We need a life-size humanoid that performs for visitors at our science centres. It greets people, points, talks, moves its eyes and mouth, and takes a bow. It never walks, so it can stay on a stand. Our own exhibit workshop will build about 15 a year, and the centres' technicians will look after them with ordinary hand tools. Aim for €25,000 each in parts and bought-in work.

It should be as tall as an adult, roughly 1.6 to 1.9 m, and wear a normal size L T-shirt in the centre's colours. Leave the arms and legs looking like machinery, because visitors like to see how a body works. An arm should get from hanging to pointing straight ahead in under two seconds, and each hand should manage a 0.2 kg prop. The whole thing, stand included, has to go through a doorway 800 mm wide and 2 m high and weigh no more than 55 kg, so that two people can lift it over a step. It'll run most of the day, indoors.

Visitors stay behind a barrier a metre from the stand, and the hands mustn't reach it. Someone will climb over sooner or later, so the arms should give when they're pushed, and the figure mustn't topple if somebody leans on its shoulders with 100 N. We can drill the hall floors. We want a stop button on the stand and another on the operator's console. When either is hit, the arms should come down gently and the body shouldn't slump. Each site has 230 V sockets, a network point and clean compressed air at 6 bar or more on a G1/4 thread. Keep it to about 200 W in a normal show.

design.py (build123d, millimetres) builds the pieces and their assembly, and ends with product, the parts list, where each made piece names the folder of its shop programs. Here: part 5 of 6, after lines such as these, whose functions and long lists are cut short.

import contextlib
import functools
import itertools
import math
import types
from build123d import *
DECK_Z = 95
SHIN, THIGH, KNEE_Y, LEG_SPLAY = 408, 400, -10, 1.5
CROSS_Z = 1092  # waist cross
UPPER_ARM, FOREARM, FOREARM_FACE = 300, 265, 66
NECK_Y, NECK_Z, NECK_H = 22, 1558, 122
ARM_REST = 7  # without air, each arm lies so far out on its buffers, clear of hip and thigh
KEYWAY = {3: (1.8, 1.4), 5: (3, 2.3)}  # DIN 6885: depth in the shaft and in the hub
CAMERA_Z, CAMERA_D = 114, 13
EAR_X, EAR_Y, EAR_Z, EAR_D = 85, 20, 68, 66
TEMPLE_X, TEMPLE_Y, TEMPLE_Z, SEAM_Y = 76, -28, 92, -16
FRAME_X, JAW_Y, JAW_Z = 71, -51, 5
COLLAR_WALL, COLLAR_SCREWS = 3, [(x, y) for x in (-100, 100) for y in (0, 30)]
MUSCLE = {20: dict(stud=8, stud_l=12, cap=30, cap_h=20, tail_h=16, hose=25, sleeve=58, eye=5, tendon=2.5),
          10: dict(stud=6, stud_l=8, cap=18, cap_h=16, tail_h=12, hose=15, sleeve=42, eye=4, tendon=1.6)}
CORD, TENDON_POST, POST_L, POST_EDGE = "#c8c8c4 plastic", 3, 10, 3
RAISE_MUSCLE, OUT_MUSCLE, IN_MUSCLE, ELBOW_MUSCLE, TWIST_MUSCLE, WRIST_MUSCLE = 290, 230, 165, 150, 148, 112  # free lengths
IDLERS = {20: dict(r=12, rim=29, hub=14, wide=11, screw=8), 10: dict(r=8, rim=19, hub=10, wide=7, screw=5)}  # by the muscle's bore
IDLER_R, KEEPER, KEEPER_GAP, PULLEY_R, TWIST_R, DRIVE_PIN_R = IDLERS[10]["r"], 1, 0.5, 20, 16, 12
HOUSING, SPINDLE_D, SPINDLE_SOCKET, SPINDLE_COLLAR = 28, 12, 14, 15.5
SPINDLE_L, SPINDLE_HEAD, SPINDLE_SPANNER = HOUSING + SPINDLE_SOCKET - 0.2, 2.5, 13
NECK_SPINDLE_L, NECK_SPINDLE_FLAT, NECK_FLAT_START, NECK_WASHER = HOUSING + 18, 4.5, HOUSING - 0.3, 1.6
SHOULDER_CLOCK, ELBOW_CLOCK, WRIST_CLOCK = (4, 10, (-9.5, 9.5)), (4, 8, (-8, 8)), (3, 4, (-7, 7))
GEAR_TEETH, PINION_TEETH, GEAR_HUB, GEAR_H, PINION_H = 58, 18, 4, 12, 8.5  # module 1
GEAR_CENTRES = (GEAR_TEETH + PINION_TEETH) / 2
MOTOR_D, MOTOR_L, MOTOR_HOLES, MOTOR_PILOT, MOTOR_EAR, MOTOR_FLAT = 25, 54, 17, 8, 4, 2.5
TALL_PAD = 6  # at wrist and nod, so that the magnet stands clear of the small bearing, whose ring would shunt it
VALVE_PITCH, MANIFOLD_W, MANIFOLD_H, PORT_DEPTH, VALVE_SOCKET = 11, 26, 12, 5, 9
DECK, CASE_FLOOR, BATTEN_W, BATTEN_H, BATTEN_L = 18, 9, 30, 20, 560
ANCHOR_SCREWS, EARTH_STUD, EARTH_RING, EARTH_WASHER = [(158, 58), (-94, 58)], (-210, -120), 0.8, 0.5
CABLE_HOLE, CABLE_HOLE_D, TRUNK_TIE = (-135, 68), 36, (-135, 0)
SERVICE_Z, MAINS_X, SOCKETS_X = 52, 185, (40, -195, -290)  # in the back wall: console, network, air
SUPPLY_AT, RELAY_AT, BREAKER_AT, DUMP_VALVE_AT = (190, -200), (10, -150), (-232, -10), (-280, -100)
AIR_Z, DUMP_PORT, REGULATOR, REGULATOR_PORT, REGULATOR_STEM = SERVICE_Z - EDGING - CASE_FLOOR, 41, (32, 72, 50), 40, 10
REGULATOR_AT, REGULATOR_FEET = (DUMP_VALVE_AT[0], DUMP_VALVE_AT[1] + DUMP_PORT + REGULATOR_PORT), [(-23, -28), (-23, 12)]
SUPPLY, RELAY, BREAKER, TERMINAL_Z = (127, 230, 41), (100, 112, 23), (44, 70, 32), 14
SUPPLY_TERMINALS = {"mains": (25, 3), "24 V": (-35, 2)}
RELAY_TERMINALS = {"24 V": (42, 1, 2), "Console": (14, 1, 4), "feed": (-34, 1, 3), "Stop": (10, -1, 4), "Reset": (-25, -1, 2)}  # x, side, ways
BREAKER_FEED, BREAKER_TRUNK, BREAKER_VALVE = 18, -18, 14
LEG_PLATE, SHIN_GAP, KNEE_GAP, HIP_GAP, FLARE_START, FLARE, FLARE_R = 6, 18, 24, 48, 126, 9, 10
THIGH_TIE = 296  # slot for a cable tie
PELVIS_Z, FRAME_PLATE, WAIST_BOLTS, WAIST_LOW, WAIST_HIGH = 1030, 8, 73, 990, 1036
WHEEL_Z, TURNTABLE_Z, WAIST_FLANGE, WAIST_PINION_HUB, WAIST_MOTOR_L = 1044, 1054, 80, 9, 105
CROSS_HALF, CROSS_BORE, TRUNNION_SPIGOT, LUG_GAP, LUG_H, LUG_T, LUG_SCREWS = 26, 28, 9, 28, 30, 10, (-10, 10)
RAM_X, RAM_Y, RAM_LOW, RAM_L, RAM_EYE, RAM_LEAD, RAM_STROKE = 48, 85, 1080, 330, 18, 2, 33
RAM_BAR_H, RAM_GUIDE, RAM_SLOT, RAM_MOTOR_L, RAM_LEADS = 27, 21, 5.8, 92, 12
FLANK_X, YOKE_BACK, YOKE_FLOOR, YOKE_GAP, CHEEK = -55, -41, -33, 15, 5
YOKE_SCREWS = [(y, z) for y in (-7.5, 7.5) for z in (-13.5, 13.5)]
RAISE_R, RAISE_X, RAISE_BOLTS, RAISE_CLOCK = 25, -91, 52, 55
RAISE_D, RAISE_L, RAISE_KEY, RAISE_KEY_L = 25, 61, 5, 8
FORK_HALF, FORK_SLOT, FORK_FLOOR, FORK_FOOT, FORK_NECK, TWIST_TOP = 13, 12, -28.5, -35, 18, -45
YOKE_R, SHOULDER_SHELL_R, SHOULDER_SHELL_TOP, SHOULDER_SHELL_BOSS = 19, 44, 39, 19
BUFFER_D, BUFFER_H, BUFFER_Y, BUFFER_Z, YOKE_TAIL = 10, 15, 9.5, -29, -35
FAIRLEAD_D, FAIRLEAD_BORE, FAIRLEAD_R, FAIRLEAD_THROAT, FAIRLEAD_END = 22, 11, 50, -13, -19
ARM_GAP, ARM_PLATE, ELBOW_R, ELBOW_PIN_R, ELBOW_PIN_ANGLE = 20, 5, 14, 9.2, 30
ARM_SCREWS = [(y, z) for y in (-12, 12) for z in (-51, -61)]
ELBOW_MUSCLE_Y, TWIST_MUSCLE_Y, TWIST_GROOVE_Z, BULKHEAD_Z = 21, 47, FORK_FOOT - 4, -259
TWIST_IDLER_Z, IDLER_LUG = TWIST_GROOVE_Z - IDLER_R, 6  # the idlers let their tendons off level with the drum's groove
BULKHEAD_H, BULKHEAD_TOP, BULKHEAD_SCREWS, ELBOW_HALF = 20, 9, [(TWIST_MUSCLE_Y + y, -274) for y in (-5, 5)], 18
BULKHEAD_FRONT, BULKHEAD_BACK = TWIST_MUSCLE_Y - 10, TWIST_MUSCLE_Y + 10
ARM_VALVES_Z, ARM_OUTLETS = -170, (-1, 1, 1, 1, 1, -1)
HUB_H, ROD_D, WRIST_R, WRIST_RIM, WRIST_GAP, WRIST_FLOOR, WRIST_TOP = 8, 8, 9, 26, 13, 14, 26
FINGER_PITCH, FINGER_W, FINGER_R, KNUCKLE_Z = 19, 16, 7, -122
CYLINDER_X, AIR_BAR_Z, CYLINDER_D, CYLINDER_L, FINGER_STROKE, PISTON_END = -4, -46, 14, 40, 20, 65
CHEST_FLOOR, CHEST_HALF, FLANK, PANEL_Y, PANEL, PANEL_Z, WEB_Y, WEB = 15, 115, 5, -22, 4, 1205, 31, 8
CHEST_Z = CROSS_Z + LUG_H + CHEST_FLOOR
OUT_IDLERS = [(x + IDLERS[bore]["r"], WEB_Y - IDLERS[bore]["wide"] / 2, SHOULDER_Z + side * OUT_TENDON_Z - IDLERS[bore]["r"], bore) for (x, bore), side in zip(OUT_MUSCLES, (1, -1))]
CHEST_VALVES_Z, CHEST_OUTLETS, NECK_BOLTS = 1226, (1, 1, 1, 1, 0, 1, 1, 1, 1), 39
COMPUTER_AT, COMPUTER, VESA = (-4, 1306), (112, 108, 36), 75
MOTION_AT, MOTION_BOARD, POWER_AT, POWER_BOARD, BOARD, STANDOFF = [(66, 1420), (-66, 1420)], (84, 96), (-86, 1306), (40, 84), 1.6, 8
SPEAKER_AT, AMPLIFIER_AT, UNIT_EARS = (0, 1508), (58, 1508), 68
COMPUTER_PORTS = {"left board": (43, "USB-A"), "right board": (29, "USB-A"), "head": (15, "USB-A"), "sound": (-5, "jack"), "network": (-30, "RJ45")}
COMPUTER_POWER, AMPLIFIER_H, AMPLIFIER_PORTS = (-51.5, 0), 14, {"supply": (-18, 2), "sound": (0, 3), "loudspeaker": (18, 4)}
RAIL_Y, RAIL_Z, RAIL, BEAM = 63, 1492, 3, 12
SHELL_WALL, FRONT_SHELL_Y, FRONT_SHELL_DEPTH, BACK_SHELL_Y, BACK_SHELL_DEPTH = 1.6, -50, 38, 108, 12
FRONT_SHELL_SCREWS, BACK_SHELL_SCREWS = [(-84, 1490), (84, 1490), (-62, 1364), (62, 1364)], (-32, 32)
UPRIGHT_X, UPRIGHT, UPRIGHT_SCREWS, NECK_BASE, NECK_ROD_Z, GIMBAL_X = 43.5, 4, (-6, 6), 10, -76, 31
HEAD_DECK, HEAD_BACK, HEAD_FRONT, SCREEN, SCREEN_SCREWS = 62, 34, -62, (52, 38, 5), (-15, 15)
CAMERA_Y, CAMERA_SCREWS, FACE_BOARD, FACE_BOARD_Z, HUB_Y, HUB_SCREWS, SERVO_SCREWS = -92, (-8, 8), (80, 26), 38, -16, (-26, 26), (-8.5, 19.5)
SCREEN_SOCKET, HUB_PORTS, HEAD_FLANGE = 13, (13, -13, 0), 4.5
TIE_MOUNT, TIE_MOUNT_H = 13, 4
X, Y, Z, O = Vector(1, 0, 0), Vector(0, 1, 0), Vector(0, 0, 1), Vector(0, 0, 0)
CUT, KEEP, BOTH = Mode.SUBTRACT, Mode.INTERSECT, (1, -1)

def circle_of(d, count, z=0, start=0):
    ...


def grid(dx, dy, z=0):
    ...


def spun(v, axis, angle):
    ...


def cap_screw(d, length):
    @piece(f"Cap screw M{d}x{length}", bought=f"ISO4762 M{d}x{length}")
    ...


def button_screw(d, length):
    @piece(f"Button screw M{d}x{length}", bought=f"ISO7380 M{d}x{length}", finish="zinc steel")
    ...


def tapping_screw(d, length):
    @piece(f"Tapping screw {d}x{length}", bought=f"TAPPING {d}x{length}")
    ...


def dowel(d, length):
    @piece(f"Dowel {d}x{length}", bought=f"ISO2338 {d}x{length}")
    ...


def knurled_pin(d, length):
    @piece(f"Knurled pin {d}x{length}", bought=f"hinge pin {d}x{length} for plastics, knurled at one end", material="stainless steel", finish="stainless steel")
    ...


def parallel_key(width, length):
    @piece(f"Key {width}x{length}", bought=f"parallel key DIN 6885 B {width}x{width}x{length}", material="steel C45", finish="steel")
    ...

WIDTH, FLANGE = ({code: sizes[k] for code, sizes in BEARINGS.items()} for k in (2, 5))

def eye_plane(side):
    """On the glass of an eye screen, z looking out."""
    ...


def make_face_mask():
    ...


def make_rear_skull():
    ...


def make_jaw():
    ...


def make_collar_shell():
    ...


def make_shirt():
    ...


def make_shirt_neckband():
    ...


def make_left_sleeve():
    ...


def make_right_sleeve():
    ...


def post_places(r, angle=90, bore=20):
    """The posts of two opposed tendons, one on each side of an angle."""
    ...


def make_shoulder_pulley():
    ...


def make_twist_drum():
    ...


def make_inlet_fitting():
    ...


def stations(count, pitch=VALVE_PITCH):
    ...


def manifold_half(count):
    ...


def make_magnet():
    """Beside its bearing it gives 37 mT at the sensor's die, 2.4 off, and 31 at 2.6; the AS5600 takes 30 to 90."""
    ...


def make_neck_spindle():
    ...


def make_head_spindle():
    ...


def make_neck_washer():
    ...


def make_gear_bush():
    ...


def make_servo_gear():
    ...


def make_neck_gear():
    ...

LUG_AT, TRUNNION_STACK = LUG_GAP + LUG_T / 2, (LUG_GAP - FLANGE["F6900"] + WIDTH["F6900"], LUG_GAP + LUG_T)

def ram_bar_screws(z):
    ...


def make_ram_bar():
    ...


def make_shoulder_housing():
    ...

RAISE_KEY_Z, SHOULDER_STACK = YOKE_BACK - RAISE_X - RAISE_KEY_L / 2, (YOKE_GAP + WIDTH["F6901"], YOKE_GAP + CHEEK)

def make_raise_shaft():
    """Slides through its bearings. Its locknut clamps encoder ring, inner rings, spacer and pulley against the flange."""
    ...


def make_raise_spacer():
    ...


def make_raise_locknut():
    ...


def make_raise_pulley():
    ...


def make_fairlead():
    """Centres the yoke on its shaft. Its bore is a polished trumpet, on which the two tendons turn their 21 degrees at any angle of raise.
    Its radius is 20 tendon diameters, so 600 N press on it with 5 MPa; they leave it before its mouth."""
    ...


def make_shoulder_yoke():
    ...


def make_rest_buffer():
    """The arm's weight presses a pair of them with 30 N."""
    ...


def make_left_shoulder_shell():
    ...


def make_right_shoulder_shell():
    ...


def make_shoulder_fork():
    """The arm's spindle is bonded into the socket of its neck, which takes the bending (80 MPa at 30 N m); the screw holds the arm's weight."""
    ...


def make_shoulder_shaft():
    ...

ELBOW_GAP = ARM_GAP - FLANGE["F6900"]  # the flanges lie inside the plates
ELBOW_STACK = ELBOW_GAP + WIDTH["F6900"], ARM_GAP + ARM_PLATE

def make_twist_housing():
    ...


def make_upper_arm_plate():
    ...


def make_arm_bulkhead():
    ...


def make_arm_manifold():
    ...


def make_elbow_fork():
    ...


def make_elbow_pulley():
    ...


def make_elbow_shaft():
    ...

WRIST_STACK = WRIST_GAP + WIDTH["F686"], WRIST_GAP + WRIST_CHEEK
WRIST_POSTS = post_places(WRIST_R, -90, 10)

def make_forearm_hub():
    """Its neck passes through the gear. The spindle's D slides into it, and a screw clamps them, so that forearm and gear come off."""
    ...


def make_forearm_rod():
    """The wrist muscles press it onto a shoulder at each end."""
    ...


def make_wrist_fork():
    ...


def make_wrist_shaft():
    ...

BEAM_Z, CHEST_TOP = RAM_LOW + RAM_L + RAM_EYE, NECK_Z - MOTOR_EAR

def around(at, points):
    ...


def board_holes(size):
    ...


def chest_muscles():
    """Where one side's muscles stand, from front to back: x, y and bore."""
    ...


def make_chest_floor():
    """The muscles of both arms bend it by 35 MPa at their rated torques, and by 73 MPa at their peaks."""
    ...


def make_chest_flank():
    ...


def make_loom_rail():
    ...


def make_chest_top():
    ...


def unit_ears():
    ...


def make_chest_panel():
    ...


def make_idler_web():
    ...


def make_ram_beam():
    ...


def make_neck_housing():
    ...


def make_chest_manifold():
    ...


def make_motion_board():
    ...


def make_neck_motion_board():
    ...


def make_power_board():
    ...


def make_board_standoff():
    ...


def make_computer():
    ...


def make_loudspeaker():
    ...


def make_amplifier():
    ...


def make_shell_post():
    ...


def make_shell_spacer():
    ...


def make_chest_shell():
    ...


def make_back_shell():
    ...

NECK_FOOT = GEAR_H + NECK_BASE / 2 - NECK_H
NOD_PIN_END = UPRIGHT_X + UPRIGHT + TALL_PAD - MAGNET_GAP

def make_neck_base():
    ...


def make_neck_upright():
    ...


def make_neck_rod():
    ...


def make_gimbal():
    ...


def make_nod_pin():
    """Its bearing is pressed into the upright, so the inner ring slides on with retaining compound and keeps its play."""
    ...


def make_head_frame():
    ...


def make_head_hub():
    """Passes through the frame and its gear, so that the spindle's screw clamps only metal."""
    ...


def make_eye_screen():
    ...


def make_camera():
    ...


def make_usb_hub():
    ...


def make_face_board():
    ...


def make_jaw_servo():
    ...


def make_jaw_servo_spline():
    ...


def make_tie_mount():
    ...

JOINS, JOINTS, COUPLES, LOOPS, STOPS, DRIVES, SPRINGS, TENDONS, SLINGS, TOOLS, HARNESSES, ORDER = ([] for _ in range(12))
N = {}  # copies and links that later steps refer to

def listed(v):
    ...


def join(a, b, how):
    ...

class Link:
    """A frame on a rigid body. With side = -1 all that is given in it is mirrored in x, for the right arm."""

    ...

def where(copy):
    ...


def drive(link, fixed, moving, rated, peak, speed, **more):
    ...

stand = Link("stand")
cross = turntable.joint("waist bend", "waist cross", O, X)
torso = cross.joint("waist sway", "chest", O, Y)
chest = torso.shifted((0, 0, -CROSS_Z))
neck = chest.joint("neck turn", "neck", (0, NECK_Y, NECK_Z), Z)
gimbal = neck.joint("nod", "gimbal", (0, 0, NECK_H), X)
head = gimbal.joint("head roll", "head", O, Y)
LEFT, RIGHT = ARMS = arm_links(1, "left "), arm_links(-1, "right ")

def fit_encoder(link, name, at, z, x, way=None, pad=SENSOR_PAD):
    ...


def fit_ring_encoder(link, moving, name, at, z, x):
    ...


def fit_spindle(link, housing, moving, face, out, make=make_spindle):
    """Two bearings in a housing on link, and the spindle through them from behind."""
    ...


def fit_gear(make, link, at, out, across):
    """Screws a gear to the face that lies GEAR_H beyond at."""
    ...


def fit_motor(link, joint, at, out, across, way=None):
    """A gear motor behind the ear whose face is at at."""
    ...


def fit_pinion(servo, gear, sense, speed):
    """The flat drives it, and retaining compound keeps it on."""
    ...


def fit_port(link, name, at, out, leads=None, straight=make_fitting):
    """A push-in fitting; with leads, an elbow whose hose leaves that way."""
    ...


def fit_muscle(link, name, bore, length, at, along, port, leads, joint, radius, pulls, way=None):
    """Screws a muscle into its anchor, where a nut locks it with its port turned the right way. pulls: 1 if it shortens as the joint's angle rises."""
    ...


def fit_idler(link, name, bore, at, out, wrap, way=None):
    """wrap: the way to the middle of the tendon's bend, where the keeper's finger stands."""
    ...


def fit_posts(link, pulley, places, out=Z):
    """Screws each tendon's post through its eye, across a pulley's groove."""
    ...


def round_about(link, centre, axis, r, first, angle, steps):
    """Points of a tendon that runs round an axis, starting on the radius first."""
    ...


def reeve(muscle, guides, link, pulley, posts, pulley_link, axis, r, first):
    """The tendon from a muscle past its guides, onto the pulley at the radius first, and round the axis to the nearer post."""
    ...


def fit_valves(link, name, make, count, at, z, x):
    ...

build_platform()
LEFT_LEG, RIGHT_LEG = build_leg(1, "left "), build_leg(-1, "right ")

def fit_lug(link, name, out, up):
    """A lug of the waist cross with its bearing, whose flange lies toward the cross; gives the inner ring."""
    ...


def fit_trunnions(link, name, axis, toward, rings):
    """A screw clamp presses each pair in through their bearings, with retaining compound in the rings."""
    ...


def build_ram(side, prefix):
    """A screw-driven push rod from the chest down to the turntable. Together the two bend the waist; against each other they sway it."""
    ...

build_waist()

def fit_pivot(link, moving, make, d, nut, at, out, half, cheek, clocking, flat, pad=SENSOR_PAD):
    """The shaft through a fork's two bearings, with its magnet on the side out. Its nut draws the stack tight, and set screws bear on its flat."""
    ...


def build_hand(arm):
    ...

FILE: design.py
def build_forearm(arm):
    fore, hub_z = arm.forearm, -GEAR_H - HUB_H
    wrist = Vector(0, 0, FOREARM_FACE - FOREARM)
    with fore.bench("forearm frame", -Z):
        hub = fore.put(make_forearm_hub, (0, 0, -GEAR_H), -Z, Y)
        arm.rods = [fore.put(make_forearm_rod, (0, s * DRIVE_PIN_R, -GEAR_H), -Z, press=hub) for s in BOTH]
        gear = fit_gear(make_servo_gear, fore, O, -Z, Y)
    fore.put(button_screw(6, 16), (0, 0, hub_z), -Z)
    muscles = [fit_muscle(fore, name, 10, WRIST_MUSCLE, (-s * DRIVE_PIN_R, 0, hub_z), -Z, spun(-Y, Z, turn), spun((-1, 0, -0.3), Z, turn), arm.hand, WRIST_R, s)
               for name, s, turn in (("wrist flexor", 1, 0), ("wrist extensor", -1, 30))]
    with fore.bench("wrist fork", -Z):
        arm.wrist_fork = fore.put(make_wrist_fork, wrist, Z, X, press=arm.rods)
        for side in BOTH:
            fore.bearing("F686", arm.wrist_fork, arm.hand, wrist + Y * (side * WRIST_STACK[0]), -side * Y)
    with arm.hand.bench("hand", -Z):
        build_hand(arm)
    fit_pivot(fore, arm.hand, make_wrist_shaft, 6, 5, wrist, -Y, *WRIST_STACK, WRIST_CLOCK, -X, TALL_PAD)
    fit_encoder(fore, "wrist", wrist - Y * WRIST_STACK[1], -Y, Z, pad=TALL_PAD)
    for x, z in WRIST_POSTS:
        arm.hand.put(knurled_pin(TENDON_POST, 24), (x, -12, z), Y, press=arm.palm)
    for muscle, s in zip(muscles, BOTH):
        TENDONS.append({"d": muscle.tendon, "finish": CORD, "through": [muscle.eye, fore.via(wrist - X * (s * WRIST_R), -Z), *round_about(arm.hand, O, -s * Y, WRIST_R, spun(-Z, s * Y, 33), 16, 1)]})
        COUPLES.append({"follows": muscle.slide.name, "drive": arm.hand.name, "ratio": muscle.rate, "cable": True})
    drive(arm.hand, *muscles[0].ends, 1.5, 3.9, 150)
    return gear


def build_elbow(arm):
    elbow, face = arm.elbow, Vector(0, 0, -FOREARM_FACE)
    arm.elbow_fork = elbow.put(make_elbow_fork, O, Z, X)
    fit_spindle(elbow, arm.elbow_fork, arm.forearm, face, -Z, make_head_spindle)
    servo = fit_motor(elbow, arm.forearm, face + Y * GEAR_CENTRES, -Z, X)
    fit_pinion(servo, build_forearm(arm), 1, 180)
    fit_encoder(elbow, "forearm turn", face + Z * HOUSING, Z, Y)
    pin = spun(-Z, -X, ELBOW_PIN_ANGLE)
    pulley = elbow.put(make_elbow_pulley, O, X, pin, way=Z)
    elbow.put(dowel(4, 35), pin * ELBOW_PIN_R - X * 17.5, X, press=arm.elbow_fork)
    return pulley


def build_upper_arm(arm):
    upper, fork, low, outside = arm.upper, arm.fork, TWIST_TOP - HOUSING, ARM_GAP + ARM_PLATE
    arm.twist_housing = upper.put(make_twist_housing, O, Z, X)
    spindle = fit_spindle(upper, arm.twist_housing, fork, (0, 0, TWIST_TOP), Z)
    with fork.bench("shoulder fork", Z):
        block_copy = fork.put(make_shoulder_fork, O, Z, X, glue=spindle)
        drum = fork.put(make_twist_drum, (0, 0, TWIST_GROOVE_Z), -Z, X, glue=block_copy)
        fork.put(dowel(4, 14), (DRIVE_PIN_R, 0, FORK_FLOOR - 14), Z, press=block_copy)
    fork.put(button_screw(6, 12), (0, 0, FORK_FLOOR), Z)
    fit_encoder(upper, "twist", (0, 0, low), -Z, X)
    STOPS.append({"joint": fork.name, "at": ARM_REST - fork.pose, "between": [block_copy, arm.buffer]})
    arm.out_pulley = fork.put(make_shoulder_pulley, O, -Y, -Z, way=Z)
    fork.put(dowel(4, 24), (0, -12, -DRIVE_PIN_R), Y, press=block_copy)
    biceps = fit_muscle(upper, "biceps", 20, ELBOW_MUSCLE, (0, -ELBOW_MUSCLE_Y, low), -Z, (1, -0.4, 0), (0.16, 0.4, -1), arm.elbow, ELBOW_R, 1)
    triceps = fit_muscle(upper, "triceps", 20, ELBOW_MUSCLE, (0, ELBOW_MUSCLE_Y, low), -Z, Y, -Z, arm.elbow, ELBOW_R, -1)
    arm.plates = []
    for side in BOTH:
        fit_idler(upper, "twist " + ("in" if side < 0 else "out"), 10, (side * TWIST_R, TWIST_MUSCLE_Y - IDLER_R, TWIST_IDLER_Z), side * X, Y + Z)
        with upper.bench(("outer" if side > 0 else "inner") + " arm plate", side * X):
            arm.plates.append(upper.put(make_upper_arm_plate, X * (side * (ARM_GAP + ARM_PLATE / 2)), X, Y))
            upper.bearing("F6900", arm.plates[-1], arm.elbow, (side * ELBOW_GAP, 0, -UPPER_ARM), side * X)
        upper.many(button_screw(4, 10), [(side * outside, y, z) for y, z in ARM_SCREWS[::2 if side > 0 else 1]], side * X)
    with upper.bench("twist muscles", Y):
        arm.bulkhead = upper.put(make_arm_bulkhead, O, Z, X)
        twisters = [fit_muscle(upper, name, 10, TWIST_MUSCLE, (s * TWIST_R, TWIST_MUSCLE_Y, BULKHEAD_Z), Z, Y, Z, upper, TWIST_R, -s) for name, s in (("twist in", 1), ("twist out", -1))]
    drum_posts = fit_posts(fork, drum, post_places(TWIST_R, bore=10), -Z)
    for muscle, side in zip(twisters, BOTH):
        upper.many(button_screw(4, 10), [(side * outside, y, z) for y, z in BULKHEAD_SCREWS], side * X)
        idler = round_about(upper, (side * TWIST_R, TWIST_MUSCLE_Y - IDLER_R, TWIST_IDLER_Z), X, IDLER_R, Y, 90, 1)
        reeve(muscle, idler, upper, drum, drum_posts, fork, -side * Z, TWIST_R, side * X)
    drive(upper, *twisters[0].ends, 4, 7, 120)
    arm.manifold = fit_valves(upper, "arm valves", make_arm_manifold, 6, (outside, 0, ARM_VALVES_Z), X, -Z)
    middle = outside + MANIFOLD_H / 2
    for name, z, side, leads in zip(("biceps", "twist out", "twist in", "triceps", "wrist extensor", "wrist flexor"), stations(6), ARM_OUTLETS, ((-0.4, 0, 1), None, None, None, -Z, -Z)):
        fit_port(upper, name + " valve", (middle, side * MANIFOLD_W / 2, ARM_VALVES_Z - z), side * Y, leads)
    for name, end in (("arm supply", 1), ("arm supply on", -1)):
        fit_port(upper, name, (middle, 0, ARM_VALVES_Z + end * manifold_half(6)), end * Z)
    with arm.elbow.bench("elbow and forearm", spun(-Z, X, arm.elbow.pose - 80)):
        pulley = build_elbow(arm)
    fit_pivot(upper, arm.elbow, make_elbow_shaft, 10, 8, (0, 0, -UPPER_ARM), X, *ELBOW_STACK, ELBOW_CLOCK, spun(Z, -X, ELBOW_PIN_ANGLE))
    fit_encoder(upper, "elbow", (outside, 0, -UPPER_ARM), X, Z)
    posts = fit_posts(arm.elbow, pulley, post_places(ELBOW_R))
    reeve(biceps, [], upper, pulley, posts, arm.elbow, X, ELBOW_R, -Y)
    reeve(triceps, [], upper, pulley, posts, arm.elbow, -X, ELBOW_R, Y)
    drive(arm.elbow, *biceps.ends, 6, 18, 120)


def build_shoulder(arm):
    """The hollow raise shaft in its housing on the chest's flank, with its pulley and yoke."""
    root, yoke = arm.root, arm.yoke
    with root.bench("shoulder housing", [-8 * X, 200 * Y]):
        housing = root.put(make_shoulder_housing, (FLANK_X - 5, 0, 0), -X, Y)
        root.bearing("6805", housing, yoke, (FLANK_X, 0, 0), -X)
        yoke.put(make_raise_spacer, (FLANK_X - WIDTH["6805"], 0, 0), -X)
        root.bearing("6805", housing, yoke, (FLANK_X - 31, 0, 0), X)
    root.many(button_screw(4, 12), [(FLANK_X, y, z) for y, z, _ in circle_of(RAISE_BOLTS, 4, 0, 45)], X)
    fit_ring_encoder(root, yoke, "raise", (FLANK_X, 0, 0), X, Z)
    with yoke.bench("raise pulley", [yoke.own(200 * Y)]):
        arm.raise_pulley = yoke.put(make_raise_pulley, (RAISE_X, 0, 0), -X, -Y)
        for radial in (Y, -Y):
            yoke.put(parallel_key(RAISE_KEY, RAISE_KEY_L), X * (YOKE_BACK - RAISE_KEY_Z) + radial * (RAISE_D / 2 - KEYWAY[RAISE_KEY][0]), -X, radial, glue=arm.raise_pulley)
    yoke.put(make_raise_locknut, (RAISE_X - 4, 0, 0), -X, way=[yoke.own(200 * Y)])  # it is run on as the shaft comes through
    yoke.put(make_raise_shaft, (YOKE_BACK, 0, 0), -X, Y, way=X)
    with yoke.bench("yoke", X):
        arm.yoke_copy = yoke.put(make_shoulder_yoke, O, Z, X)
        yoke.put(make_fairlead, (YOKE_BACK, 0, 0), X, way=-X, press=arm.yoke_copy)
        buffers = yoke.many(make_rest_buffer, [(YOKE_FLOOR, s * BUFFER_Y, BUFFER_Z) for s in BOTH], X)
        arm.buffer = buffers[0]
        for side in BOTH:
            yoke.bearing("F6901", arm.yoke_copy, arm.fork, Y * (side * SHOULDER_STACK[0]), -side * Y)
    yoke.many(cap_screw(4, 12), [(YOKE_FLOOR, y, z) for y, z in YOKE_SCREWS], X)


def hang_arm(arm):
    root, yoke = arm.root, arm.yoke
    with yoke.bench("arm", X):
        build_upper_arm(arm)
    fit_pivot(yoke, arm.fork, make_shoulder_shaft, SPINDLE_D, 10, O, -Y, *SHOULDER_STACK, SHOULDER_CLOCK, Z)
    fit_encoder(yoke, "out", (0, -YOKE_GAP - CHEEK, 0), -Y, -X)
    raise_posts = fit_posts(yoke, arm.raise_pulley, post_places(RAISE_R, 90 - arm.side * RAISE_CLOCK))
    out_posts = fit_posts(arm.fork, arm.out_pulley, post_places(PULLEY_R))
    for muscle, side in zip(arm.raisers, BOTH):
        reeve(muscle, [], root, arm.raise_pulley, raise_posts, yoke, -side * X, RAISE_R, -side * Y)
    for muscle, (*at, bore), side in zip(arm.spreaders, OUT_IDLERS, BOTH):
        centre, r = Vector(YOKE_BACK + FAIRLEAD_THROAT, 0, side * (FAIRLEAD_BORE / 2 + FAIRLEAD_R)), FAIRLEAD_R + muscle.tendon / 2 + 0.1
        leaves = spun(centre.normalized(), side * Y, math.degrees(math.acos((r + PULLEY_R) / centre.length)))
        guides = [*round_about(arm.flank, at, Y, IDLERS[bore]["r"], -X, 90, 1), *round_about(yoke, centre, -side * Y, r, -side * Z, leaves.get_angle(side * Z), 1)]
        reeve(muscle, guides, yoke, arm.out_pulley, out_posts, arm.fork, side * Y, PULLEY_R, leaves)
    drive(yoke, *arm.raisers[1].ends, 15, 30, 90)
    drive(arm.fork, *arm.spreaders[0].ends, 12, 26, 90)


# ---------------------------------------------------------------- Building the chest
def on_panel(points, out=0):
    return [(x, PANEL_Y - out, z) for x, z in points]


def fit_board(make, at, size, x):
    holes = around(at, board_holes(size))
    chest.many(make_board_standoff, on_panel(holes), -Y)
    board = chest.put(make, on_panel([at], STANDOFF)[0], -Y, x)
    chest.many(button_screw(3, 6), on_panel(holes, STANDOFF + BOARD), -Y)
    return board


def build_chest_frame():
    """Tabs and slots locate the plates. The box is clamped shut and tacked before it is TIG welded; each bearing pair has a housing or lugs of its own."""
    left = LEFT.flank_plate = LEFT.flank.put(make_chest_flank, (CHEST_HALF + FLANK / 2, 0, 0), X, Y)
    N["chest floor"] = chest.put(make_chest_floor, (0, 0, CHEST_Z - CHEST_FLOOR / 2), way=-X, weld=left)
    web = chest.put(make_idler_web, (0, WEB_Y + WEB / 2, 0), -Y, X, way=-X, weld=left)
    beam = chest.put(make_ram_beam, (0, 0, BEAM_Z + BEAM / 2), way=-X, weld=left)
    N["panel"] = chest.put(make_chest_panel, (0, PANEL_Y + PANEL / 2, 0), -Y, X, way=-X, weld=left)
    top = chest.put(make_chest_top, (0, 0, NECK_Z - MOTOR_EAR / 2), way=-X, weld=left)
    RIGHT.flank_plate = RIGHT.flank.put(make_chest_flank, (CHEST_HALF + FLANK / 2, 0, 0), X, Y, weld=[N["chest floor"], web, beam, N["panel"], top])


def fit_shoulder_drives(arm, ports):
    """The long muscles go in first: the front one up through the floor's cable hole, the rear one down through the top."""
    flank, lift = arm.flank, (MUSCLE[20]["stud_l"] + 1) * Z
    lowerer, abductor, adductor, raiser = chest_muscles()

    def fit(name, place, length, joint, radius, pulls, port, leads, station, way):
        muscle = fit_muscle(flank, name, place[2], length, (*place[:2], CHEST_Z), Z, port, leads, joint, radius, pulls, way)
        fit_port(flank, name + " valve", ports + (station * VALVE_PITCH, 0, -MANIFOLD_W / 2), -Z)
        return muscle
    arm.raisers = [fit("lowerer", lowerer, RAISE_MUSCLE, arm.yoke, RAISE_R, -1, -Y, None, 4, [lift, -Vector(lowerer[:2]), -450 * Z]),
                   fit("raiser", raiser, RAISE_MUSCLE, arm.yoke, RAISE_R, 1, -X, (0, -0.5, 1), 3, [480 * Z])]
    build_shoulder(arm)
    for name, (*at, bore) in zip(("abductor", "adductor"), OUT_IDLERS):
        fit_idler(flank, name, bore, at, -Y, Z - X, [-14 * Y, -30 * Z, (40 - at[0]) * X, -110 * Z, 150 * Y])
    arm.spreaders = [fit("abductor", abductor, OUT_MUSCLE, arm.fork, PULLEY_R, 1, -Y, Z, 1, [lift, -Vector(abductor[:2]), -450 * Z]),
                     fit("adductor", adductor, IN_MUSCLE, arm.fork, PULLEY_R, -1, -Y, None, 2, [3 * lift, 150 * Y])]
    fit_port(flank, "arm feed", ports + X * manifold_half(9), X)


def build_chest():
    with chest.bench("chest", Z):
        with chest.bench("chest frame", Z):
            build_chest_frame()
        trunnions = [fit_lug(chest, "rear", Y, -Z), fit_lug(chest, "front", -Y, -Z)]
        chest.many(cap_screw(5, 25), [(x, s * LUG_AT, CHEST_Z) for s in BOTH for x in LUG_SCREWS])
        chest.put(make_computer, on_panel([COMPUTER_AT])[0], -Y, X)
        chest.many(button_screw(4, 10), on_panel(around(COMPUTER_AT, grid(VESA, VESA)), -PANEL), Y)
        chest.many(make_shell_post, on_panel(FRONT_SHELL_SCREWS), Y, way=-Y)
        with chest.bench("neck housing", [-24 * Z, 150 * Y]):
            housing = chest.put(make_neck_housing, (0, NECK_Y, NECK_Z - HOUSING))
            fit_spindle(chest, housing, neck, (0, NECK_Y, NECK_Z), Z, make_neck_spindle)
        chest.many(button_screw(3, 10), [(x, y + NECK_Y, z) for x, y, z in circle_of(NECK_BOLTS, 4, NECK_Z, 45)])
        N["neck servo"] = fit_motor(chest, neck, (0, NECK_Y + GEAR_CENTRES, NECK_Z), Z, X)
        fit_valves(chest, "chest valves", make_chest_manifold, 9, (0, PANEL_Y, CHEST_VALVES_Z), -Y, -X)
        ports = Vector(0, PANEL_Y - MANIFOLD_H / 2, CHEST_VALVES_Z)
        fit_port(chest, "air inlet", ports - Z * (MANIFOLD_W / 2), -Z, straight=make_inlet_fitting)
        for arm in ARMS:
            fit_shoulder_drives(arm, ports)
        chest.put(make_ram_bar, (0, RAM_Y, BEAM_Z), -Z, X)
        chest.many(button_screw(6, 35), ram_bar_screws(BEAM_Z - RAM_BAR_H), -Z)
        N["rail"] = chest.put(make_loom_rail, (0, RAIL_Y + RAIL / 2, RAIL_Z), Y, X)
        chest.many(button_screw(3, 8), [(s * (CHEST_HALF + FLANK / 2), RAIL_Y + RAIL, RAIL_Z) for s in BOTH], Y)
        for arm, make, at in zip(ARMS, (make_motion_board, make_neck_motion_board), MOTION_AT):
            arm.board = fit_board(make, at, MOTION_BOARD, arm.side * X)
        fit_board(make_power_board, POWER_AT, POWER_BOARD, X)
        for make, at in ((make_loudspeaker, SPEAKER_AT), (make_amplifier, AMPLIFIER_AT)):
            chest.put(make, on_panel([at])[0], -Y, X)
            chest.many(button_screw(3, 6), on_panel(around(at, unit_ears()), 3), -Y)
    fit_trunnions(chest, "waist sway", Y, -X, trunnions)
    # Both rams work both axes. They have no brake: their lead screws lock themselves
    drive(cross, *build_ram(1, "left "), 50, 90, 35, brake=True, **{"with": torso.name})
    drive(torso, *build_ram(-1, "right "), 30, 50, 35, brake=True, **{"with": cross.name})


build_chest()
for each in ARMS:
    hang_arm(each)


# ---------------------------------------------------------------- Building the neck and head
def build_head(gear):
    N["head frame"] = head.put(make_head_frame)
    head.step([gear], [-12 * Y, -60 * Z])
    head.put(make_head_hub, (0, HOUSING / 2, 0), Y, X)
    head.many(button_screw(4, 20), [(s * DRIVE_PIN_R, HOUSING / 2 + GEAR_HUB, 0) for s in BOTH], -Y, way=[-25 * Y, -60 * Z])
    for side in BOTH:
        eye = eye_plane(side)
        head.put(make_eye_screen, eye.origin, eye.z_dir, eye.x_dir)
        head.many(button_screw(3, 6), [eye.from_local_coords((x, 0, -SCREEN[2] - 3)) for x in SCREEN_SCREWS], -eye.z_dir, way=[-20 * eye.z_dir])
    head.put(make_camera, (0, CAMERA_Y, CAMERA_Z), -Y, X)
    head.many(button_screw(3, 6), [(x, CAMERA_Y + 3, CAMERA_Z) for x in CAMERA_SCREWS], Y)
    head.put(make_usb_hub, (0, HUB_Y, HEAD_DECK))
    head.many(tapping_screw(2.9, 13), [(x, HUB_Y, HEAD_DECK + 4.5) for x in HUB_SCREWS])
    head.put(make_face_board, (0, HEAD_FRONT - 4, FACE_BOARD_Z), -Y, X)
    head.many(tapping_screw(2.9, 9.5), [(x, HEAD_FRONT - 4 - BOARD, FACE_BOARD_Z + z) for x, z, _ in board_holes(FACE_BOARD)], -Y)


def build_jaw():
    jaw = head.joint("jaw", "jaw", (4, JAW_Y, JAW_Z), X)
    servo = [head.place(make_jaw_servo, (4, JAW_Y, JAW_Z), -X, Y), jaw.place(make_jaw_servo_spline, O, -X)]
    head.step(servo, -X)
    head.many(tapping_screw(2.2, 6.5), [(12, JAW_Y + y, JAW_Z) for y in SERVO_SCREWS], -X)
    jaw.put(make_jaw, (-4, -JAW_Y, -JAW_Z), way=[-4 * X, -100 * Y], press=servo[1])
    jaw.put(cap_screw(2, 6), (-6, 0, 0), -X)
    drive(jaw, *servo, 0.1, 0.2, 400)

def build_neck():
    top, half = neck.shifted((0, 0, NECK_H)), HOUSING / 2
    neck.put(make_gear_bush)
    with neck.bench("neck base", Z):
        neck.put(make_neck_base, (0, 0, GEAR_H))
        turn_gear = fit_gear(make_neck_gear, neck, O, Z, X)
    neck.put(make_neck_washer, (0, 0, GEAR_H + NECK_BASE))
    neck.put(button_screw(6, 16), (0, 0, GEAR_H + NECK_BASE + NECK_WASHER))
    fit_encoder(chest, "neck turn", (0, NECK_Y, NECK_Z - HOUSING), -Z, -Y, [-75 * Z, 150 * Y])
    fit_pinion(N["neck servo"], turn_gear, -1, 120)
    with top.bench("neck", Z):
        body = gimbal.put(make_gimbal)
        pins = [gimbal.put(make_nod_pin, (side * GIMBAL_X, 0, 0), side * X, press=body) for side in BOTH]
        gimbal.put(make_magnet, (-NOD_PIN_END, 0, 0), X, way=-X, glue=pins[1])
        fit_spindle(gimbal, body, head, (0, half, 0), Y, make_head_spindle)
        roll = fit_motor(gimbal, head, (0, half, GEAR_CENTRES), Y, X)
        nod = fit_motor(gimbal, gimbal, (GIMBAL_X, 0, -GEAR_CENTRES), X, Y)
        nod_gear = top.place(make_neck_gear, (UPRIGHT_X - GEAR_H, 0, 0), X, Z)
        fit_pinion(nod, nod_gear, 1, 90)
        for side, pin in zip(BOTH, pins):
            with top.bench(("left" if side > 0 else "right") + " upright", side * X):
                upright = top.put(make_neck_upright, (side * (UPRIGHT_X + UPRIGHT / 2), 0, 0), X, Y)
                join(top.bearing("F686", upright, gimbal, (side * (UPRIGHT_X + UPRIGHT + FLANGE["F686"]), 0, 0), -side * X), pin, "glue")
                if side > 0:
                    top.step([nod_gear], -X)
                    top.many(button_screw(4, 12), [(UPRIGHT_X - GEAR_H + GEAR_HUB, 0, s * DRIVE_PIN_R) for s in BOTH], -X)
                    top.put(make_neck_rod, (UPRIGHT_X, 0, NECK_ROD_Z), -X)
            top.put(button_screw(4, 12), (side * (UPRIGHT_X + UPRIGHT), 0, NECK_ROD_Z), side * X)
        fit_encoder(top, "nod", (-UPRIGHT_X - UPRIGHT, 0, 0), -X, -Z, pad=TALL_PAD)
    for side in BOTH:
        top.many(button_screw(4, 12), [(side * (UPRIGHT_X + UPRIGHT), y, NECK_FOOT) for y in UPRIGHT_SCREWS], side * X)
    roll_gear = head.place(make_neck_gear, (0, half, 0), Y, X)
    fit_pinion(roll, roll_gear, -1, 90)
    with head.bench("head", [(SPINDLE_L - HOUSING + 0.1) * Y, 150 * Z]):
        build_head(roll_gear)
    head.put(make_neck_washer, (0, HEAD_BACK + HEAD_FLANGE, 0), Y)
    head.put(button_screw(6, 20), (0, HEAD_BACK + HEAD_FLANGE + NECK_WASHER, 0), Y)
    fit_encoder(gimbal, "head roll", (0, -half, 0), -Y, -X)
    build_jaw()


def dress():
    """The camera's lens clocks the mask, and the mask's edge the skull."""
    collar = chest.put(make_collar_shell, way=[3 * Z, -260 * Y])
    chest.many(button_screw(3, 8), [(*p, NECK_Z + 4) for p in COLLAR_SCREWS])
    for make, way, (x, y, z), screw in ((make_face_mask, -Y, (TEMPLE_X, TEMPLE_Y, TEMPLE_Z), 13), (make_rear_skull, Y, (EAR_X, EAR_Y, EAR_Z), 22)):
        head.put(make, way=[150 * way])
        for side in BOTH:
            head.put(tapping_screw(2.9, screw), (side * x, y, z), side * X)
    front, back = FRONT_SHELL_DEPTH + PANEL_Y - FRONT_SHELL_Y, [(x, 100, BEAM_Z + BEAM / 2) for x in BACK_SHELL_SCREWS]
    chest.put(make_chest_shell, (0, FRONT_SHELL_Y, 0), -Y, X)
    chest.many(button_screw(4, 10), on_panel(FRONT_SHELL_SCREWS, front), -Y)
    chest.many(make_shell_spacer, back, Y)
    chest.put(make_back_shell, (0, BACK_SHELL_Y, 0), Y, -X)
    chest.many(button_screw(4, 25), [(x, BACK_SHELL_Y + BACK_SHELL_DEPTH, z) for x, _, z in back], Y)
    for arm, make in zip(ARMS, (make_left_shoulder_shell, make_right_shoulder_shell)):
        arm.shell = arm.upper.put(make, O, Z, X, way=X)
        arm.upper.many(button_screw(4, 30), [(ARM_GAP + ARM_PLATE + SHOULDER_SHELL_BOSS, y, z) for y, z in ARM_SCREWS[1::2]], X)
    neckband = chest.put(make_shirt_neckband, way="threaded", rests=collar)
    shirt = chest.put(make_shirt, way="threaded", sew=neckband)
    for arm, make in zip(ARMS, (make_left_sleeve, make_right_sleeve)):
        sleeve_copy = chest.shifted(body=arm.upper.body).put(make, way="threaded", sew=shirt, rests=[arm.shell, N["right arm valves"]] if arm is RIGHT else arm.shell)
        SLINGS.append([sleeve_copy, chest.body, arm.upper.body])


build_neck()


# ---------------------------------------------------------------- Wiring and hoses
FINE, BUS = "AWG28 PTFE", "AWG26 PTFE"  # 0.78 and 0.87 across: the contacts of JST SH take 0.8, those of GH 1.0
SERVO_WIRE, MOTOR_WIRE, FEED, HEAVY = "AWG26 silicone", "AWG22 silicone", "AWG20 silicone", "AWG16 silicone"
BODY_AMPS, NECK_AMPS, LOGIC_AMPS = 8.4, 2.9, 2.1  # of the three feeds, with every load running at its rating


class Harness:
    """Ends and holds are given on their links. after: the copy after which it is laid."""

    def __init__(self, name, after="Jaw-1"):
        self.entry = {"name": name[0].upper() + name[1:], "after": after, "ends": {}, "holds": {}, "runs": [], "wires": [], "cables": []}
        HARNESSES.append(self.entry)

    def plug(self, name, board, ref="J1", **more):
        self.entry["ends"][name] = {"board": board, "ref": ref, **more}

    def end(self, name, link, on, by, at, out, row=None, **more):
        self.entry["ends"][name] = {"on": on, "by": by, "at": listed(link.point(at)), "out": listed(link.way(out)), **({"row": listed(link.way(row))} if row else {}), **more}

    def socket(self, name, copy, by, at, out, row=None, **more):
        """An end that is given in the piece's own coordinates."""
        self.end(name, Link("", where(copy).location), copy, by, at, out, row, **more)

    def hold(self, name, link, at, along, tie=None):
        self.entry["holds"][name] = {**({"tie": tie} if tie else {}), "at": listed(link.point(at)), "along": listed(link.way(along).normalized())}

    def mount(self, name, link, on, at, out, along, d, way=None):
        copy = self.entry["after"] = link.put(make_tie_mount, at, out, along, way, glue=on)
        self.hold(name, link, Vector(at) + out * (TIE_MOUNT_H + d / 2), along, copy)

    def case_tie(self, name, d, **more):
        mount = where(N[name + " tie"])
        self.hold(name, stand, mount.origin + mount.z_dir * (TIE_MOUNT_H + d / 2), mount.x_dir, N[name + " tie"])
        self.entry["holds"][name] |= more

    def run(self, *via, link=stand, cover=None):
        via = [listed(link.point(v)) if isinstance(v, tuple) else listed(v) if isinstance(v, Vector) else v for v in via]
        self.entry["runs"].append({"via": via, "cover": cover} if cover else via)

    def wires(self, nets, a, b, size, colours, amps=0.02, first=1, to=1):
        """Wires from pin first of a onward, to pin to of b onward."""
        for k, (net, colour) in enumerate(zip(nets.split(), colours.split())):
            self.entry["wires"].append([net, f"{a}.{first + k}", f"{b}.{to + k}", f"{size} {colour}", amps])

    def cable(self, kind, d, a, b, **more):
        self.entry["cables"].append({"kind": kind, "d": d, "from": a, "to": b, **more})

    def encoder(self, name, channel, first, side=1):
        copy = N[name + " encoder"]
        if copy.startswith("Ring"):
            self.socket(name, copy, "JST SH 3", (0, side * 24, 3.5), side * Y, X)
        else:
            self.plug(name, copy)
        self.wires(f"+3V3 ANGLE{channel}>ANGLE GND", "board", name, FINE, "red white black", first=first)

    def motor(self, name, first, length=MOTOR_L, size=SERVO_WIRE, amps=0.5):
        self.socket(name + " motor", N[name + " motor"], "lead", (0, 0, -length), -Z, X)
        self.wires(f"M{(first + 1) // 2}A M{(first + 1) // 2}B", "board", name + " motor", size, "red black", amps, first)


def hose(name, a, b, *via, link=stand, d=4, after="Jaw-1"):
    h = Harness(name + " hose", after)
    h.entry["ends"] = {"from": a, "to": b}
    h.run("from", *via, "to", link=link)
    h.cable("blue PU hose", d, "from", "to")


def valve_bus(h, a, b, first=1):
    h.wires("VALVES BUS_A BUS_B GND", a, b, BUS, "red yellow green black", 0.4, first)


def air_end(on, at, out):
    return {"on": on, "by": "fitting", "at": listed(at), "out": listed(out)}


def relay_terminals(h, name):
    x, side, _ = RELAY_TERMINALS[name]
    h.socket("relay", "Safety relay-1", "ferrule", (x, side * RELAY[1] / 2, TERMINAL_Z), side * Y, X, pitch=5)


def supply_terminals(h, name):
    h.socket("supply", "Power supply-1", "ferrule", (SUPPLY_TERMINALS[name][0], SUPPLY[1] / 2, TERMINAL_Z), Y, -X, pitch=9)


def wire_platform():
    last, total = N["last fitting"], round(BODY_AMPS + NECK_AMPS + LOGIC_AMPS + 0.1, 1)
    h = Harness("mains", last)
    h.socket("inlet", "Mains inlet-1", "spade 4.8", (0, 0, -28), -Z, X, pitch=9)
    supply_terminals(h, "mains")
    h.end("stud", stand, N["earth stud"], "ring M4", (*EARTH_STUD, DECK_Z - DECK), Y, Z)
    h.case_tie("mains", 5)
    h.case_tie("earth", 2.6)
    h.run("inlet", 110, "mains", 70, "supply", cover="sleeve")
    h.run("inlet", 170, (160, 36, 26), "earth", 365, (-110, -14, 28), (-200, -56, 50), "stud")
    h.wires("L N PE", "inlet", "supply", "1 mm2", "brown blue green-yellow", 3.8)
    h.wires("PE", "inlet", "stud", "1 mm2", "green-yellow", 3.8, 3)  # on a piggyback spade
    h = Harness("24 V", last)
    supply_terminals(h, "24 V")
    relay_terminals(h, "24 V")
    h.run("supply", 150, (104, -44, 22), "relay")
    h.wires("+24V GND", "supply", "relay", "4 mm2", "red black", total)
    h = Harness("feed", last)
    relay_terminals(h, "feed")
    h.socket("breaker", "Circuit breaker-1", "ferrule", (BREAKER[0] / 2, BREAKER_FEED, TERMINAL_Z), X, Y, pitch=7)
    h.case_tie("feed", 9)
    h.run("relay", 145, "feed", 110, "breaker")
    h.wires("+24VM GND +24V", "relay", "breaker", "4 mm2", "orange black red", total)
    for name, unit, depth, nets, colours, lengths in (("Stop", "Stop button", 46, "S11 S12 S21 S22", "yellow yellow orange orange", (180, 240)),
                                                      ("Console", "Console socket", 30, "S31 S32 S41 S42", "yellow yellow orange orange", (120, 75)),
                                                      ("Reset", "Reset button", 46, "S33 S34", "blue blue", (180, 145))):
        h = Harness(unit, last)
        h.socket("unit", unit + "-1", "ferrule", (0, 0, -depth), -Z, -X, pitch=4)
        relay_terminals(h, name)
        h.case_tie(name, 4)
        h.run("unit", lengths[0], name, lengths[1], "relay", cover="twisted")
        h.wires(nets, "unit", "relay", "0.5 mm2", colours)
    h = Harness("dump valve", last)
    h.socket("valve", "Dump valve-1", "lead", (20, -10, 20), X, Y)
    h.socket("breaker", "Circuit breaker-1", "ferrule", (BREAKER_VALVE, -BREAKER[1] / 2, TERMINAL_Z), -Y, X, pitch=5)
    h.run("breaker", 85, "valve", cover="twisted")
    h.wires("DUMP GND", "breaker", "valve", "0.5 mm2", "orange black", 0.1)
    hose("inlet", air_end("Air inlet-1", where("Air inlet-1").from_local_coords((0, 0, -30)), -Y), air_end("Pressure regulator-1", Vector(*REGULATOR_AT, SERVICE_Z) + REGULATOR_PORT * Y, Y), 71, d=6, after=last)


def wire_trunk():
    """Supply, network and air run up the right leg and through the middle of the waist."""
    h, leg = Harness("trunk"), RIGHT_LEG
    h.socket("breaker", "Circuit breaker-1", "pluggable 5.08 5", (BREAKER[0] / 2, BREAKER_TRUNK, TERMINAL_Z), X, Y)
    h.socket("network", "Network socket-1", "RJ45", (0, 0, -36), -Z, X)
    h.entry["ends"] |= {"air": air_end("Dump valve-1", Vector(*DUMP_VALVE_AT, SERVICE_Z) - DUMP_PORT * Y, -Y), "manifold": N["air inlet"]}
    h.plug("power", "Power board-1")
    computer_port(h, "network")
    h.case_tie("deck", 12, after=N["deck tie"])
    h.mount("ankle", leg, N["right shin plate"], (-SHIN_GAP, 34, 135), X, Z, 12, Y)
    h.mount("shin", leg, N["right shin plate"], (-SHIN_GAP, 44, 235), X, Z, 12, Y)
    h.mount("calf", leg, N["right shin plate"], (-SHIN_GAP, 30, 345), X, Z, 12, Y)
    h.hold("thigh", leg, (HIP_GAP + LEG_PLATE / 2, 28, SHIN + THIGH_TIE), Z, N["right thigh plate"])
    h.mount("chest", chest, N["panel"], (0, PANEL_Y + PANEL, PANEL_Z + 8), Y, Z, 12)
    h.run("breaker", 105, "deck", cover="twisted")
    h.run("network", 240, (-196, -30, 48), (-166, -72, 50), "deck")
    h.run("air", 330, (-200, -190, 40), (-138, -120, 48), "deck")
    h.run("deck", 325, (*CABLE_HOLE, DECK_Z - DECK / 2), (-130, 56, 200), "ankle", 105, "shin", 115, "calf", 365, (-98, 32, 700), "thigh", cover="braid")
    h.hold("waist", chest, (0, -3, CHEST_Z + 8), Z)
    h.hold("crotch", stand, (-2, 1, WAIST_LOW - 36), (0.2, -0.1, 1))
    h.run("thigh", 110, "crotch", 195, (0, 0, WAIST_LOW), (0, 0, CROSS_Z), "waist", cover="braid")
    h.run("waist", 65, "manifold")
    h.run("waist", 70, "chest")
    h.run("chest", 195, (-30, -10, 1246), (-68, -10, 1245), (-78, -32, 1250), (-68, -46, 1264), (-68, -64, 1276), "power", cover="twisted")
    h.run("chest", 175, (30, -11, 1246), (70, -13, 1240), (100, -28, 1254), "computer")
    h.plug("board", LEFT.board, "J3")
    h.motor("waist turn", 1, WAIST_MOTOR_L, MOTOR_WIRE, 2.5)
    for k, name in enumerate(("waist turn", "waist bend", "waist sway")):
        h.encoder(name, 1 + k, 8 + 3 * k)
    h.mount("back", chest, N["panel"], (0, PANEL_Y + PANEL, 1350), Y, Z, 6)
    h.mount("belly", chest, N["chest floor"], (-32, -36, CHEST_Z), Z, (-1, -0.5, 0), 3)
    h.run("chest", 145, "back", 115, (4, -24, 1388), (20, -62, 1394), "board")
    for arm, first in zip(ARMS, (3, 5)):
        name, nets = arm.prefix + "ram", f"M{(first + 1) // 2}A M{(first + 1) // 2}B"
        leads, pair = Harness(name), {"by": "JST SM 2", "body": chest.body, "at": listed(arm.flank.point((10, 58, 1380))), "keyed": "by a label"}
        leads.socket("motor", N[name + " motor"], "lead", (0, RAM_LEADS, -RAM_MOTOR_L), -Z, X)
        leads.entry["ends"]["plug"], h.entry["ends"][name] = pair | {"out": [0, 0, 1], "mates": "Trunk." + name, "fitted_in_place": True}, pair | {"out": [0, 0, -1], "mates": leads.entry["name"] + ".plug"}
        leads.run("motor", 100, (RAM_X, RAM_Y - RAM_LEADS, 1388), (30, 64, 1412), "plug", link=arm.flank, cover="sleeve")
        leads.wires(nets, "plug", "motor", MOTOR_WIRE, "red black", 2.5)
        h.run("back", 125, (3, 6, 1372), (4, 40, 1346), name, link=arm.flank, cover="twisted")
        h.wires(nets, "board", name, MOTOR_WIRE, "red black", 2.5, first)
    h.run("waist", 60, (-12, -14, 1152), "belly", cover="twisted")
    h.run("belly", 90, (-52, -52, 1120), (-34, -44, 1094), "waist sway", cover="twisted")
    h.run("belly", 110, (-64, -52, 1120), (-50, -40, 1092), "waist bend", cover="twisted")
    h.run("crotch", 145, (12, 22, 962), (20, 36, 910), (36, 56, 898), "waist turn motor", cover="twisted")
    h.run("crotch", 65, (22, 0, 962), (36, 0, 978), "waist turn", cover="twisted")
    back = round((BODY_AMPS + NECK_AMPS + LOGIC_AMPS) / 2, 1)
    for pin, (net, size, colour, amps) in enumerate((("BODY", HEAVY, "orange", BODY_AMPS), ("GND", HEAVY, "black", back), ("NECK", FEED, "yellow", NECK_AMPS),
                                                     ("GND", HEAVY, "black", back), ("+24V", FEED, "red", LOGIC_AMPS)), 1):
        h.wires(net, "breaker", "power", size, colour, amps, pin, pin)
    h.cable("flexible Cat6", 4, "network", "computer")
    h.cable("black PU hose 6x4", 6, "air", "manifold")
    for name, end in h.entry["ends"].items():  # it is threaded up from the deck, and then gets its upper plugs; the lower ones go in through the hatch
        end |= {"after": N["earth stud"]} if name in ("breaker", "network", "air") else {"fitted_in_place": True}


def computer_port(h, name, **more):
    z, by = COMPUTER_PORTS[name]
    h.socket("computer", "Computer-1", by, (COMPUTER[0] / 2, z, COMPUTER[2] / 2), X, Z, **more)


def amplifier_port(h, name):
    y, pins = AMPLIFIER_PORTS[name]
    h.socket("amplifier", "Amplifier-1", f"JST XH {pins}", (0, y, AMPLIFIER_H), Z, X)


def valve_port(h, name, bank, count, end):
    h.socket(name, N[bank], "JST GH 4", (end * (manifold_half(count) - 7.5), 0, VALVE_SOCKET), end * X, Y)


def wire_chest():
    h = Harness("chest supply")
    h.plug("left fuses", "Power board-1", "J2", keyed="by their lengths")
    h.plug("left board", LEFT.board)
    h.run("left fuses", 240, (-60, -70, 1348), (60, -72, 1384), (92, -68, 1414), "left board", cover="twisted")
    h.wires("BODY>+24VM GND", "left fuses", "left board", HEAVY, "orange black", BODY_AMPS)
    h.wires("LOGIC2>+24V", "left fuses", "left board", MOTOR_WIRE, "red", 0.05, 3, 3)
    h = Harness("neck supply")
    h.plug("right fuses", "Power board-1", "J3", keyed="by their lengths")
    h.plug("right board", RIGHT.board)
    h.run("right fuses", 120, (-95, -64, 1345), (-98, -66, 1400), "right board", cover="twisted")
    h.wires("NECK>+24VM GND", "right fuses", "right board", FEED, "yellow black", NECK_AMPS)
    h.wires("LOGIC3>+24V", "right fuses", "right board", MOTOR_WIRE, "red", 0.05, 3, 3)
    h = Harness("computer supply")
    h.plug("fuse", "Power board-1", "J4", keyed="both carry the same")
    h.socket("computer", "Computer-1", "JST XH 2", (*COMPUTER_POWER, COMPUTER[2]), Z, Y)
    h.run("fuse", 60, (-72, -70, 1305), "computer")
    h.wires("COMPUTER GND", "fuse", "computer", MOTOR_WIRE, "red black", 1.1)
    h = Harness("amplifier supply")
    h.plug("fuse", "Power board-1", "J5", keyed="both carry the same")
    amplifier_port(h, "supply")
    h.run("fuse", 310, (-60, -66, 1286), (-20, -78, 1340), (50, -76, 1440), (58, -56, 1482), "amplifier", cover="twisted")
    h.wires("AMPLIFIER GND", "fuse", "amplifier", MOTOR_WIRE, "red black", 0.9)
    h = Harness("sound")
    computer_port(h, "sound")
    amplifier_port(h, "sound")
    h.run("computer", 260, (90, -62, 1312), (76, -80, 1400), (68, -62, 1496), "amplifier")
    h.cable("audio lead", 2.2, "computer", "amplifier")
    h = Harness("loudspeaker")
    amplifier_port(h, "loudspeaker")
    h.socket("loudspeaker", "Loudspeaker-1", "lead", (31, 18, 32), X, Y)
    h.run("amplifier", 33, "loudspeaker")
    h.wires("SPEAKER+ SPEAKER-", "amplifier", "loudspeaker", MOTOR_WIRE, "red black", 1.5)
    for arm, via in zip(ARMS, ((80, (98, -58, 1366)), (280, (88, -62, 1338), (40, -66, 1350), (-60, -60, 1400), (-92, -62, 1434)))):
        h = Harness(arm.prefix + "board link")
        computer_port(h, arm.prefix + "board")
        h.plug("board", arm.board, "J2")
        h.run("computer", *via, "board")
        h.cable("USB cable", 2.8, "computer", "board", cores=[["USB_N", "2", "2", "white", 0.01], ["USB_P", "3", "3", "green", 0.01], ["GND", "4", "4", "black", 0.01]])
    h = Harness("chest valves")
    h.plug("board", RIGHT.board, "J6")
    valve_port(h, "valves", "chest valves", 9, 1)
    h.run("board", 180, (-70, -50, 1366), (-64, -46, 1330), (-64, -44, 1250), "valves", cover="twisted")
    valve_bus(h, "board", "valves")
    for arm in ARMS:
        for name, *via in (("abductor", 64), ("adductor", 90, (38, -20, 1160)), ("lowerer", 104, (56, -46, 1166), (76, -44, 1148)), ("raiser", 112, (52, -8, 1180), (68, 28, 1174))):
            hose(arm.prefix + name, N[arm.prefix + name + " valve"], N[arm.prefix + name + " port"], *via, link=arm.flank)


def wire_arm(arm):
    p, flank, upper, fore, outside = arm.prefix, arm.flank, arm.upper, arm.forearm, ARM_GAP + ARM_PLATE
    h = Harness(p + "shoulder")
    h.plug("board", arm.board, "J5")
    h.encoder(p + "raise", 8, 1, arm.side)
    h.encoder(p + "out", 9, 4)
    h.mount("flank", flank, arm.flank_plate, (CHEST_HALF + FLANK, -20, 1500), X, Z, 3, -Y)
    h.run("board", 80 if arm is LEFT else 130, (108, -46, 1458), (122, -34, 1474), "flank", link=flank, cover="twisted")
    h.run("flank", 36, p + "raise")
    h.run("flank", 100, (134, -10, 1542), p + "out", link=flank, cover="twisted")

    h = Harness(p + "arm")
    h.plug("board", arm.board, "J4")
    h.entry["ends"] |= {name: N[p + name] for name in ("arm feed", "arm supply", "arm supply on", "hand supply")}
    h.socket("motor", N[p + "forearm turn motor"], "lead", (0, 0, -MOTOR_L), -Z, X)
    h.wires("M4A M4B", "board", "motor", SERVO_WIRE, "red black", 0.5)
    for k, name in enumerate(("twist", "elbow", "forearm turn", "wrist")):
        h.encoder(p + name, 4 + k, 7 + 3 * k)
    valve_port(h, "valves", p + "arm valves", 6, -arm.side)
    valve_port(h, "valves on", p + "arm valves", 6, arm.side)
    h.end("fingers", arm.hand, N[p + "finger valves"], "JST GH 4", (CYLINDER_X - 9.5, -FINGER_PITCH, AIR_BAR_Z + 19), Z, Y)
    valve_bus(h, "board", "valves", 3)
    valve_bus(h, "valves on", "fingers")
    h.cable("black PU hose", 4, "arm feed", "arm supply")
    h.cable("black PU hose", 4, "arm supply on", "hand supply")
    h.mount("rib", flank, N["panel"], (18, PANEL_Y + PANEL, 1340), Y, Z, 4)
    h.hold("window", flank, (11, 4, 1432), (0, 1, 0.4))
    for name, x in (("spine", 70), ("blade", 102)):
        h.hold(name, flank, (x, RAIL_Y + RAIL + 5, RAIL_Z), X, N["rail"])
    h.mount("shoulder", upper, arm.plates[0], (outside, 0, -56), X, -Z, 8)
    h.mount("bank", upper, arm.manifold, (outside + TIE_MOUNT / 2, -MANIFOLD_W / 2, ARM_VALVES_Z), -Y, -Z, 5.5)
    h.hold("elbow", upper, (outside + 4, -10, -258), -Z, arm.plates[0])
    h.mount("fork", arm.elbow, arm.elbow_fork, (ELBOW_HALF, 6, -30), X, Y, 3)
    h.hold("forearm", fore, (0, -DRIVE_PIN_R - ROD_D, -85), -Z, arm.rods[1])
    h.hold("cuff", fore, (0, -DRIVE_PIN_R - ROD_D, -140), -Z, arm.rods[1])
    h.run("board", 100, (20, -56, 1420 + 14 * arm.side), (9, -24, 1420 + 5 * arm.side), "window", link=flank)
    h.run("arm feed", 160, (88, -22, 1244), (62, -14, 1272), "rib", 100, "window", link=flank)
    h.run("window", 135, (18, 48, 1452), (36, 72, 1474), "spine", 32, "blade", link=flank, cover="spiral")
    h.run("blade", 200, arm.root.point((-5, 46, -14)), arm.yoke.point((30, 18, -8)), "shoulder", cover="spiral")
    h.run("shoulder", 64, "arm supply")
    h.run("shoulder", 31, p + "twist")
    h.run("shoulder", 85, "valves", cover="twisted")
    h.run("shoulder", 125, (40, -22, -130), "bank", 100, (39, -23, -205), "elbow", link=upper, cover="spiral")
    h.run("arm supply on", 39, "elbow")
    h.run("valves on", 60, "elbow", cover="twisted")
    h.run("elbow", 28, p + "elbow")
    h.run("elbow", 85, (42, -18, -285), "fork", link=upper, cover="twisted")
    h.run("fork", 75, (20, 28, -8), (8, 36, 4), "motor", link=arm.elbow)
    h.run("fork", 40, (12, 24, -31), p + "forearm turn", link=arm.elbow)
    h.run("elbow", 240, (48, -36, -302), arm.elbow.point((38, -26, -70)), "forearm", link=upper, cover="spiral")
    h.run("forearm", 55, "cuff", cover="spiral")
    h.run("cuff", 45, p + "wrist")
    h.run("forearm", 150, (0, -36, -150), "hand supply", link=fore)
    h.run("cuff", 105, (-16, -24, -190), "fingers", link=fore, cover="twisted")

    for name, *via in (("biceps", 34), ("twist out", 130, (10, 67, -170)), ("twist in", 88), ("triceps", 135, (40, 54, -160), (22, 65, -138), (2, 49, -124))):
        hose(p + name, N[p + name + " valve"], N[p + name + " port"], *via, link=upper)
    h = Harness(p + "wrist hoses")
    h.mount("bulkhead", upper, arm.bulkhead, (0, BULKHEAD_BACK, BULKHEAD_Z - 14), Y, -X, 7)
    for name, to_elbow, lead, loop, out in (("wrist flexor", 140, (44, 28, -252), 245, 62), ("wrist extensor", 115, (38, 42, -245), 285, 70)):
        h.entry["ends"] |= {name + end: N[p + name + end] for end in (" valve", " port")}
        h.run(name + " valve", to_elbow, lead, "bulkhead", link=upper)
        h.run("bulkhead", loop, (10 - out, 26, -285), arm.elbow.point((-out, -24, -70)), name + " port", link=upper)
        h.cable("blue PU hose", 4, name + " valve", name + " port")
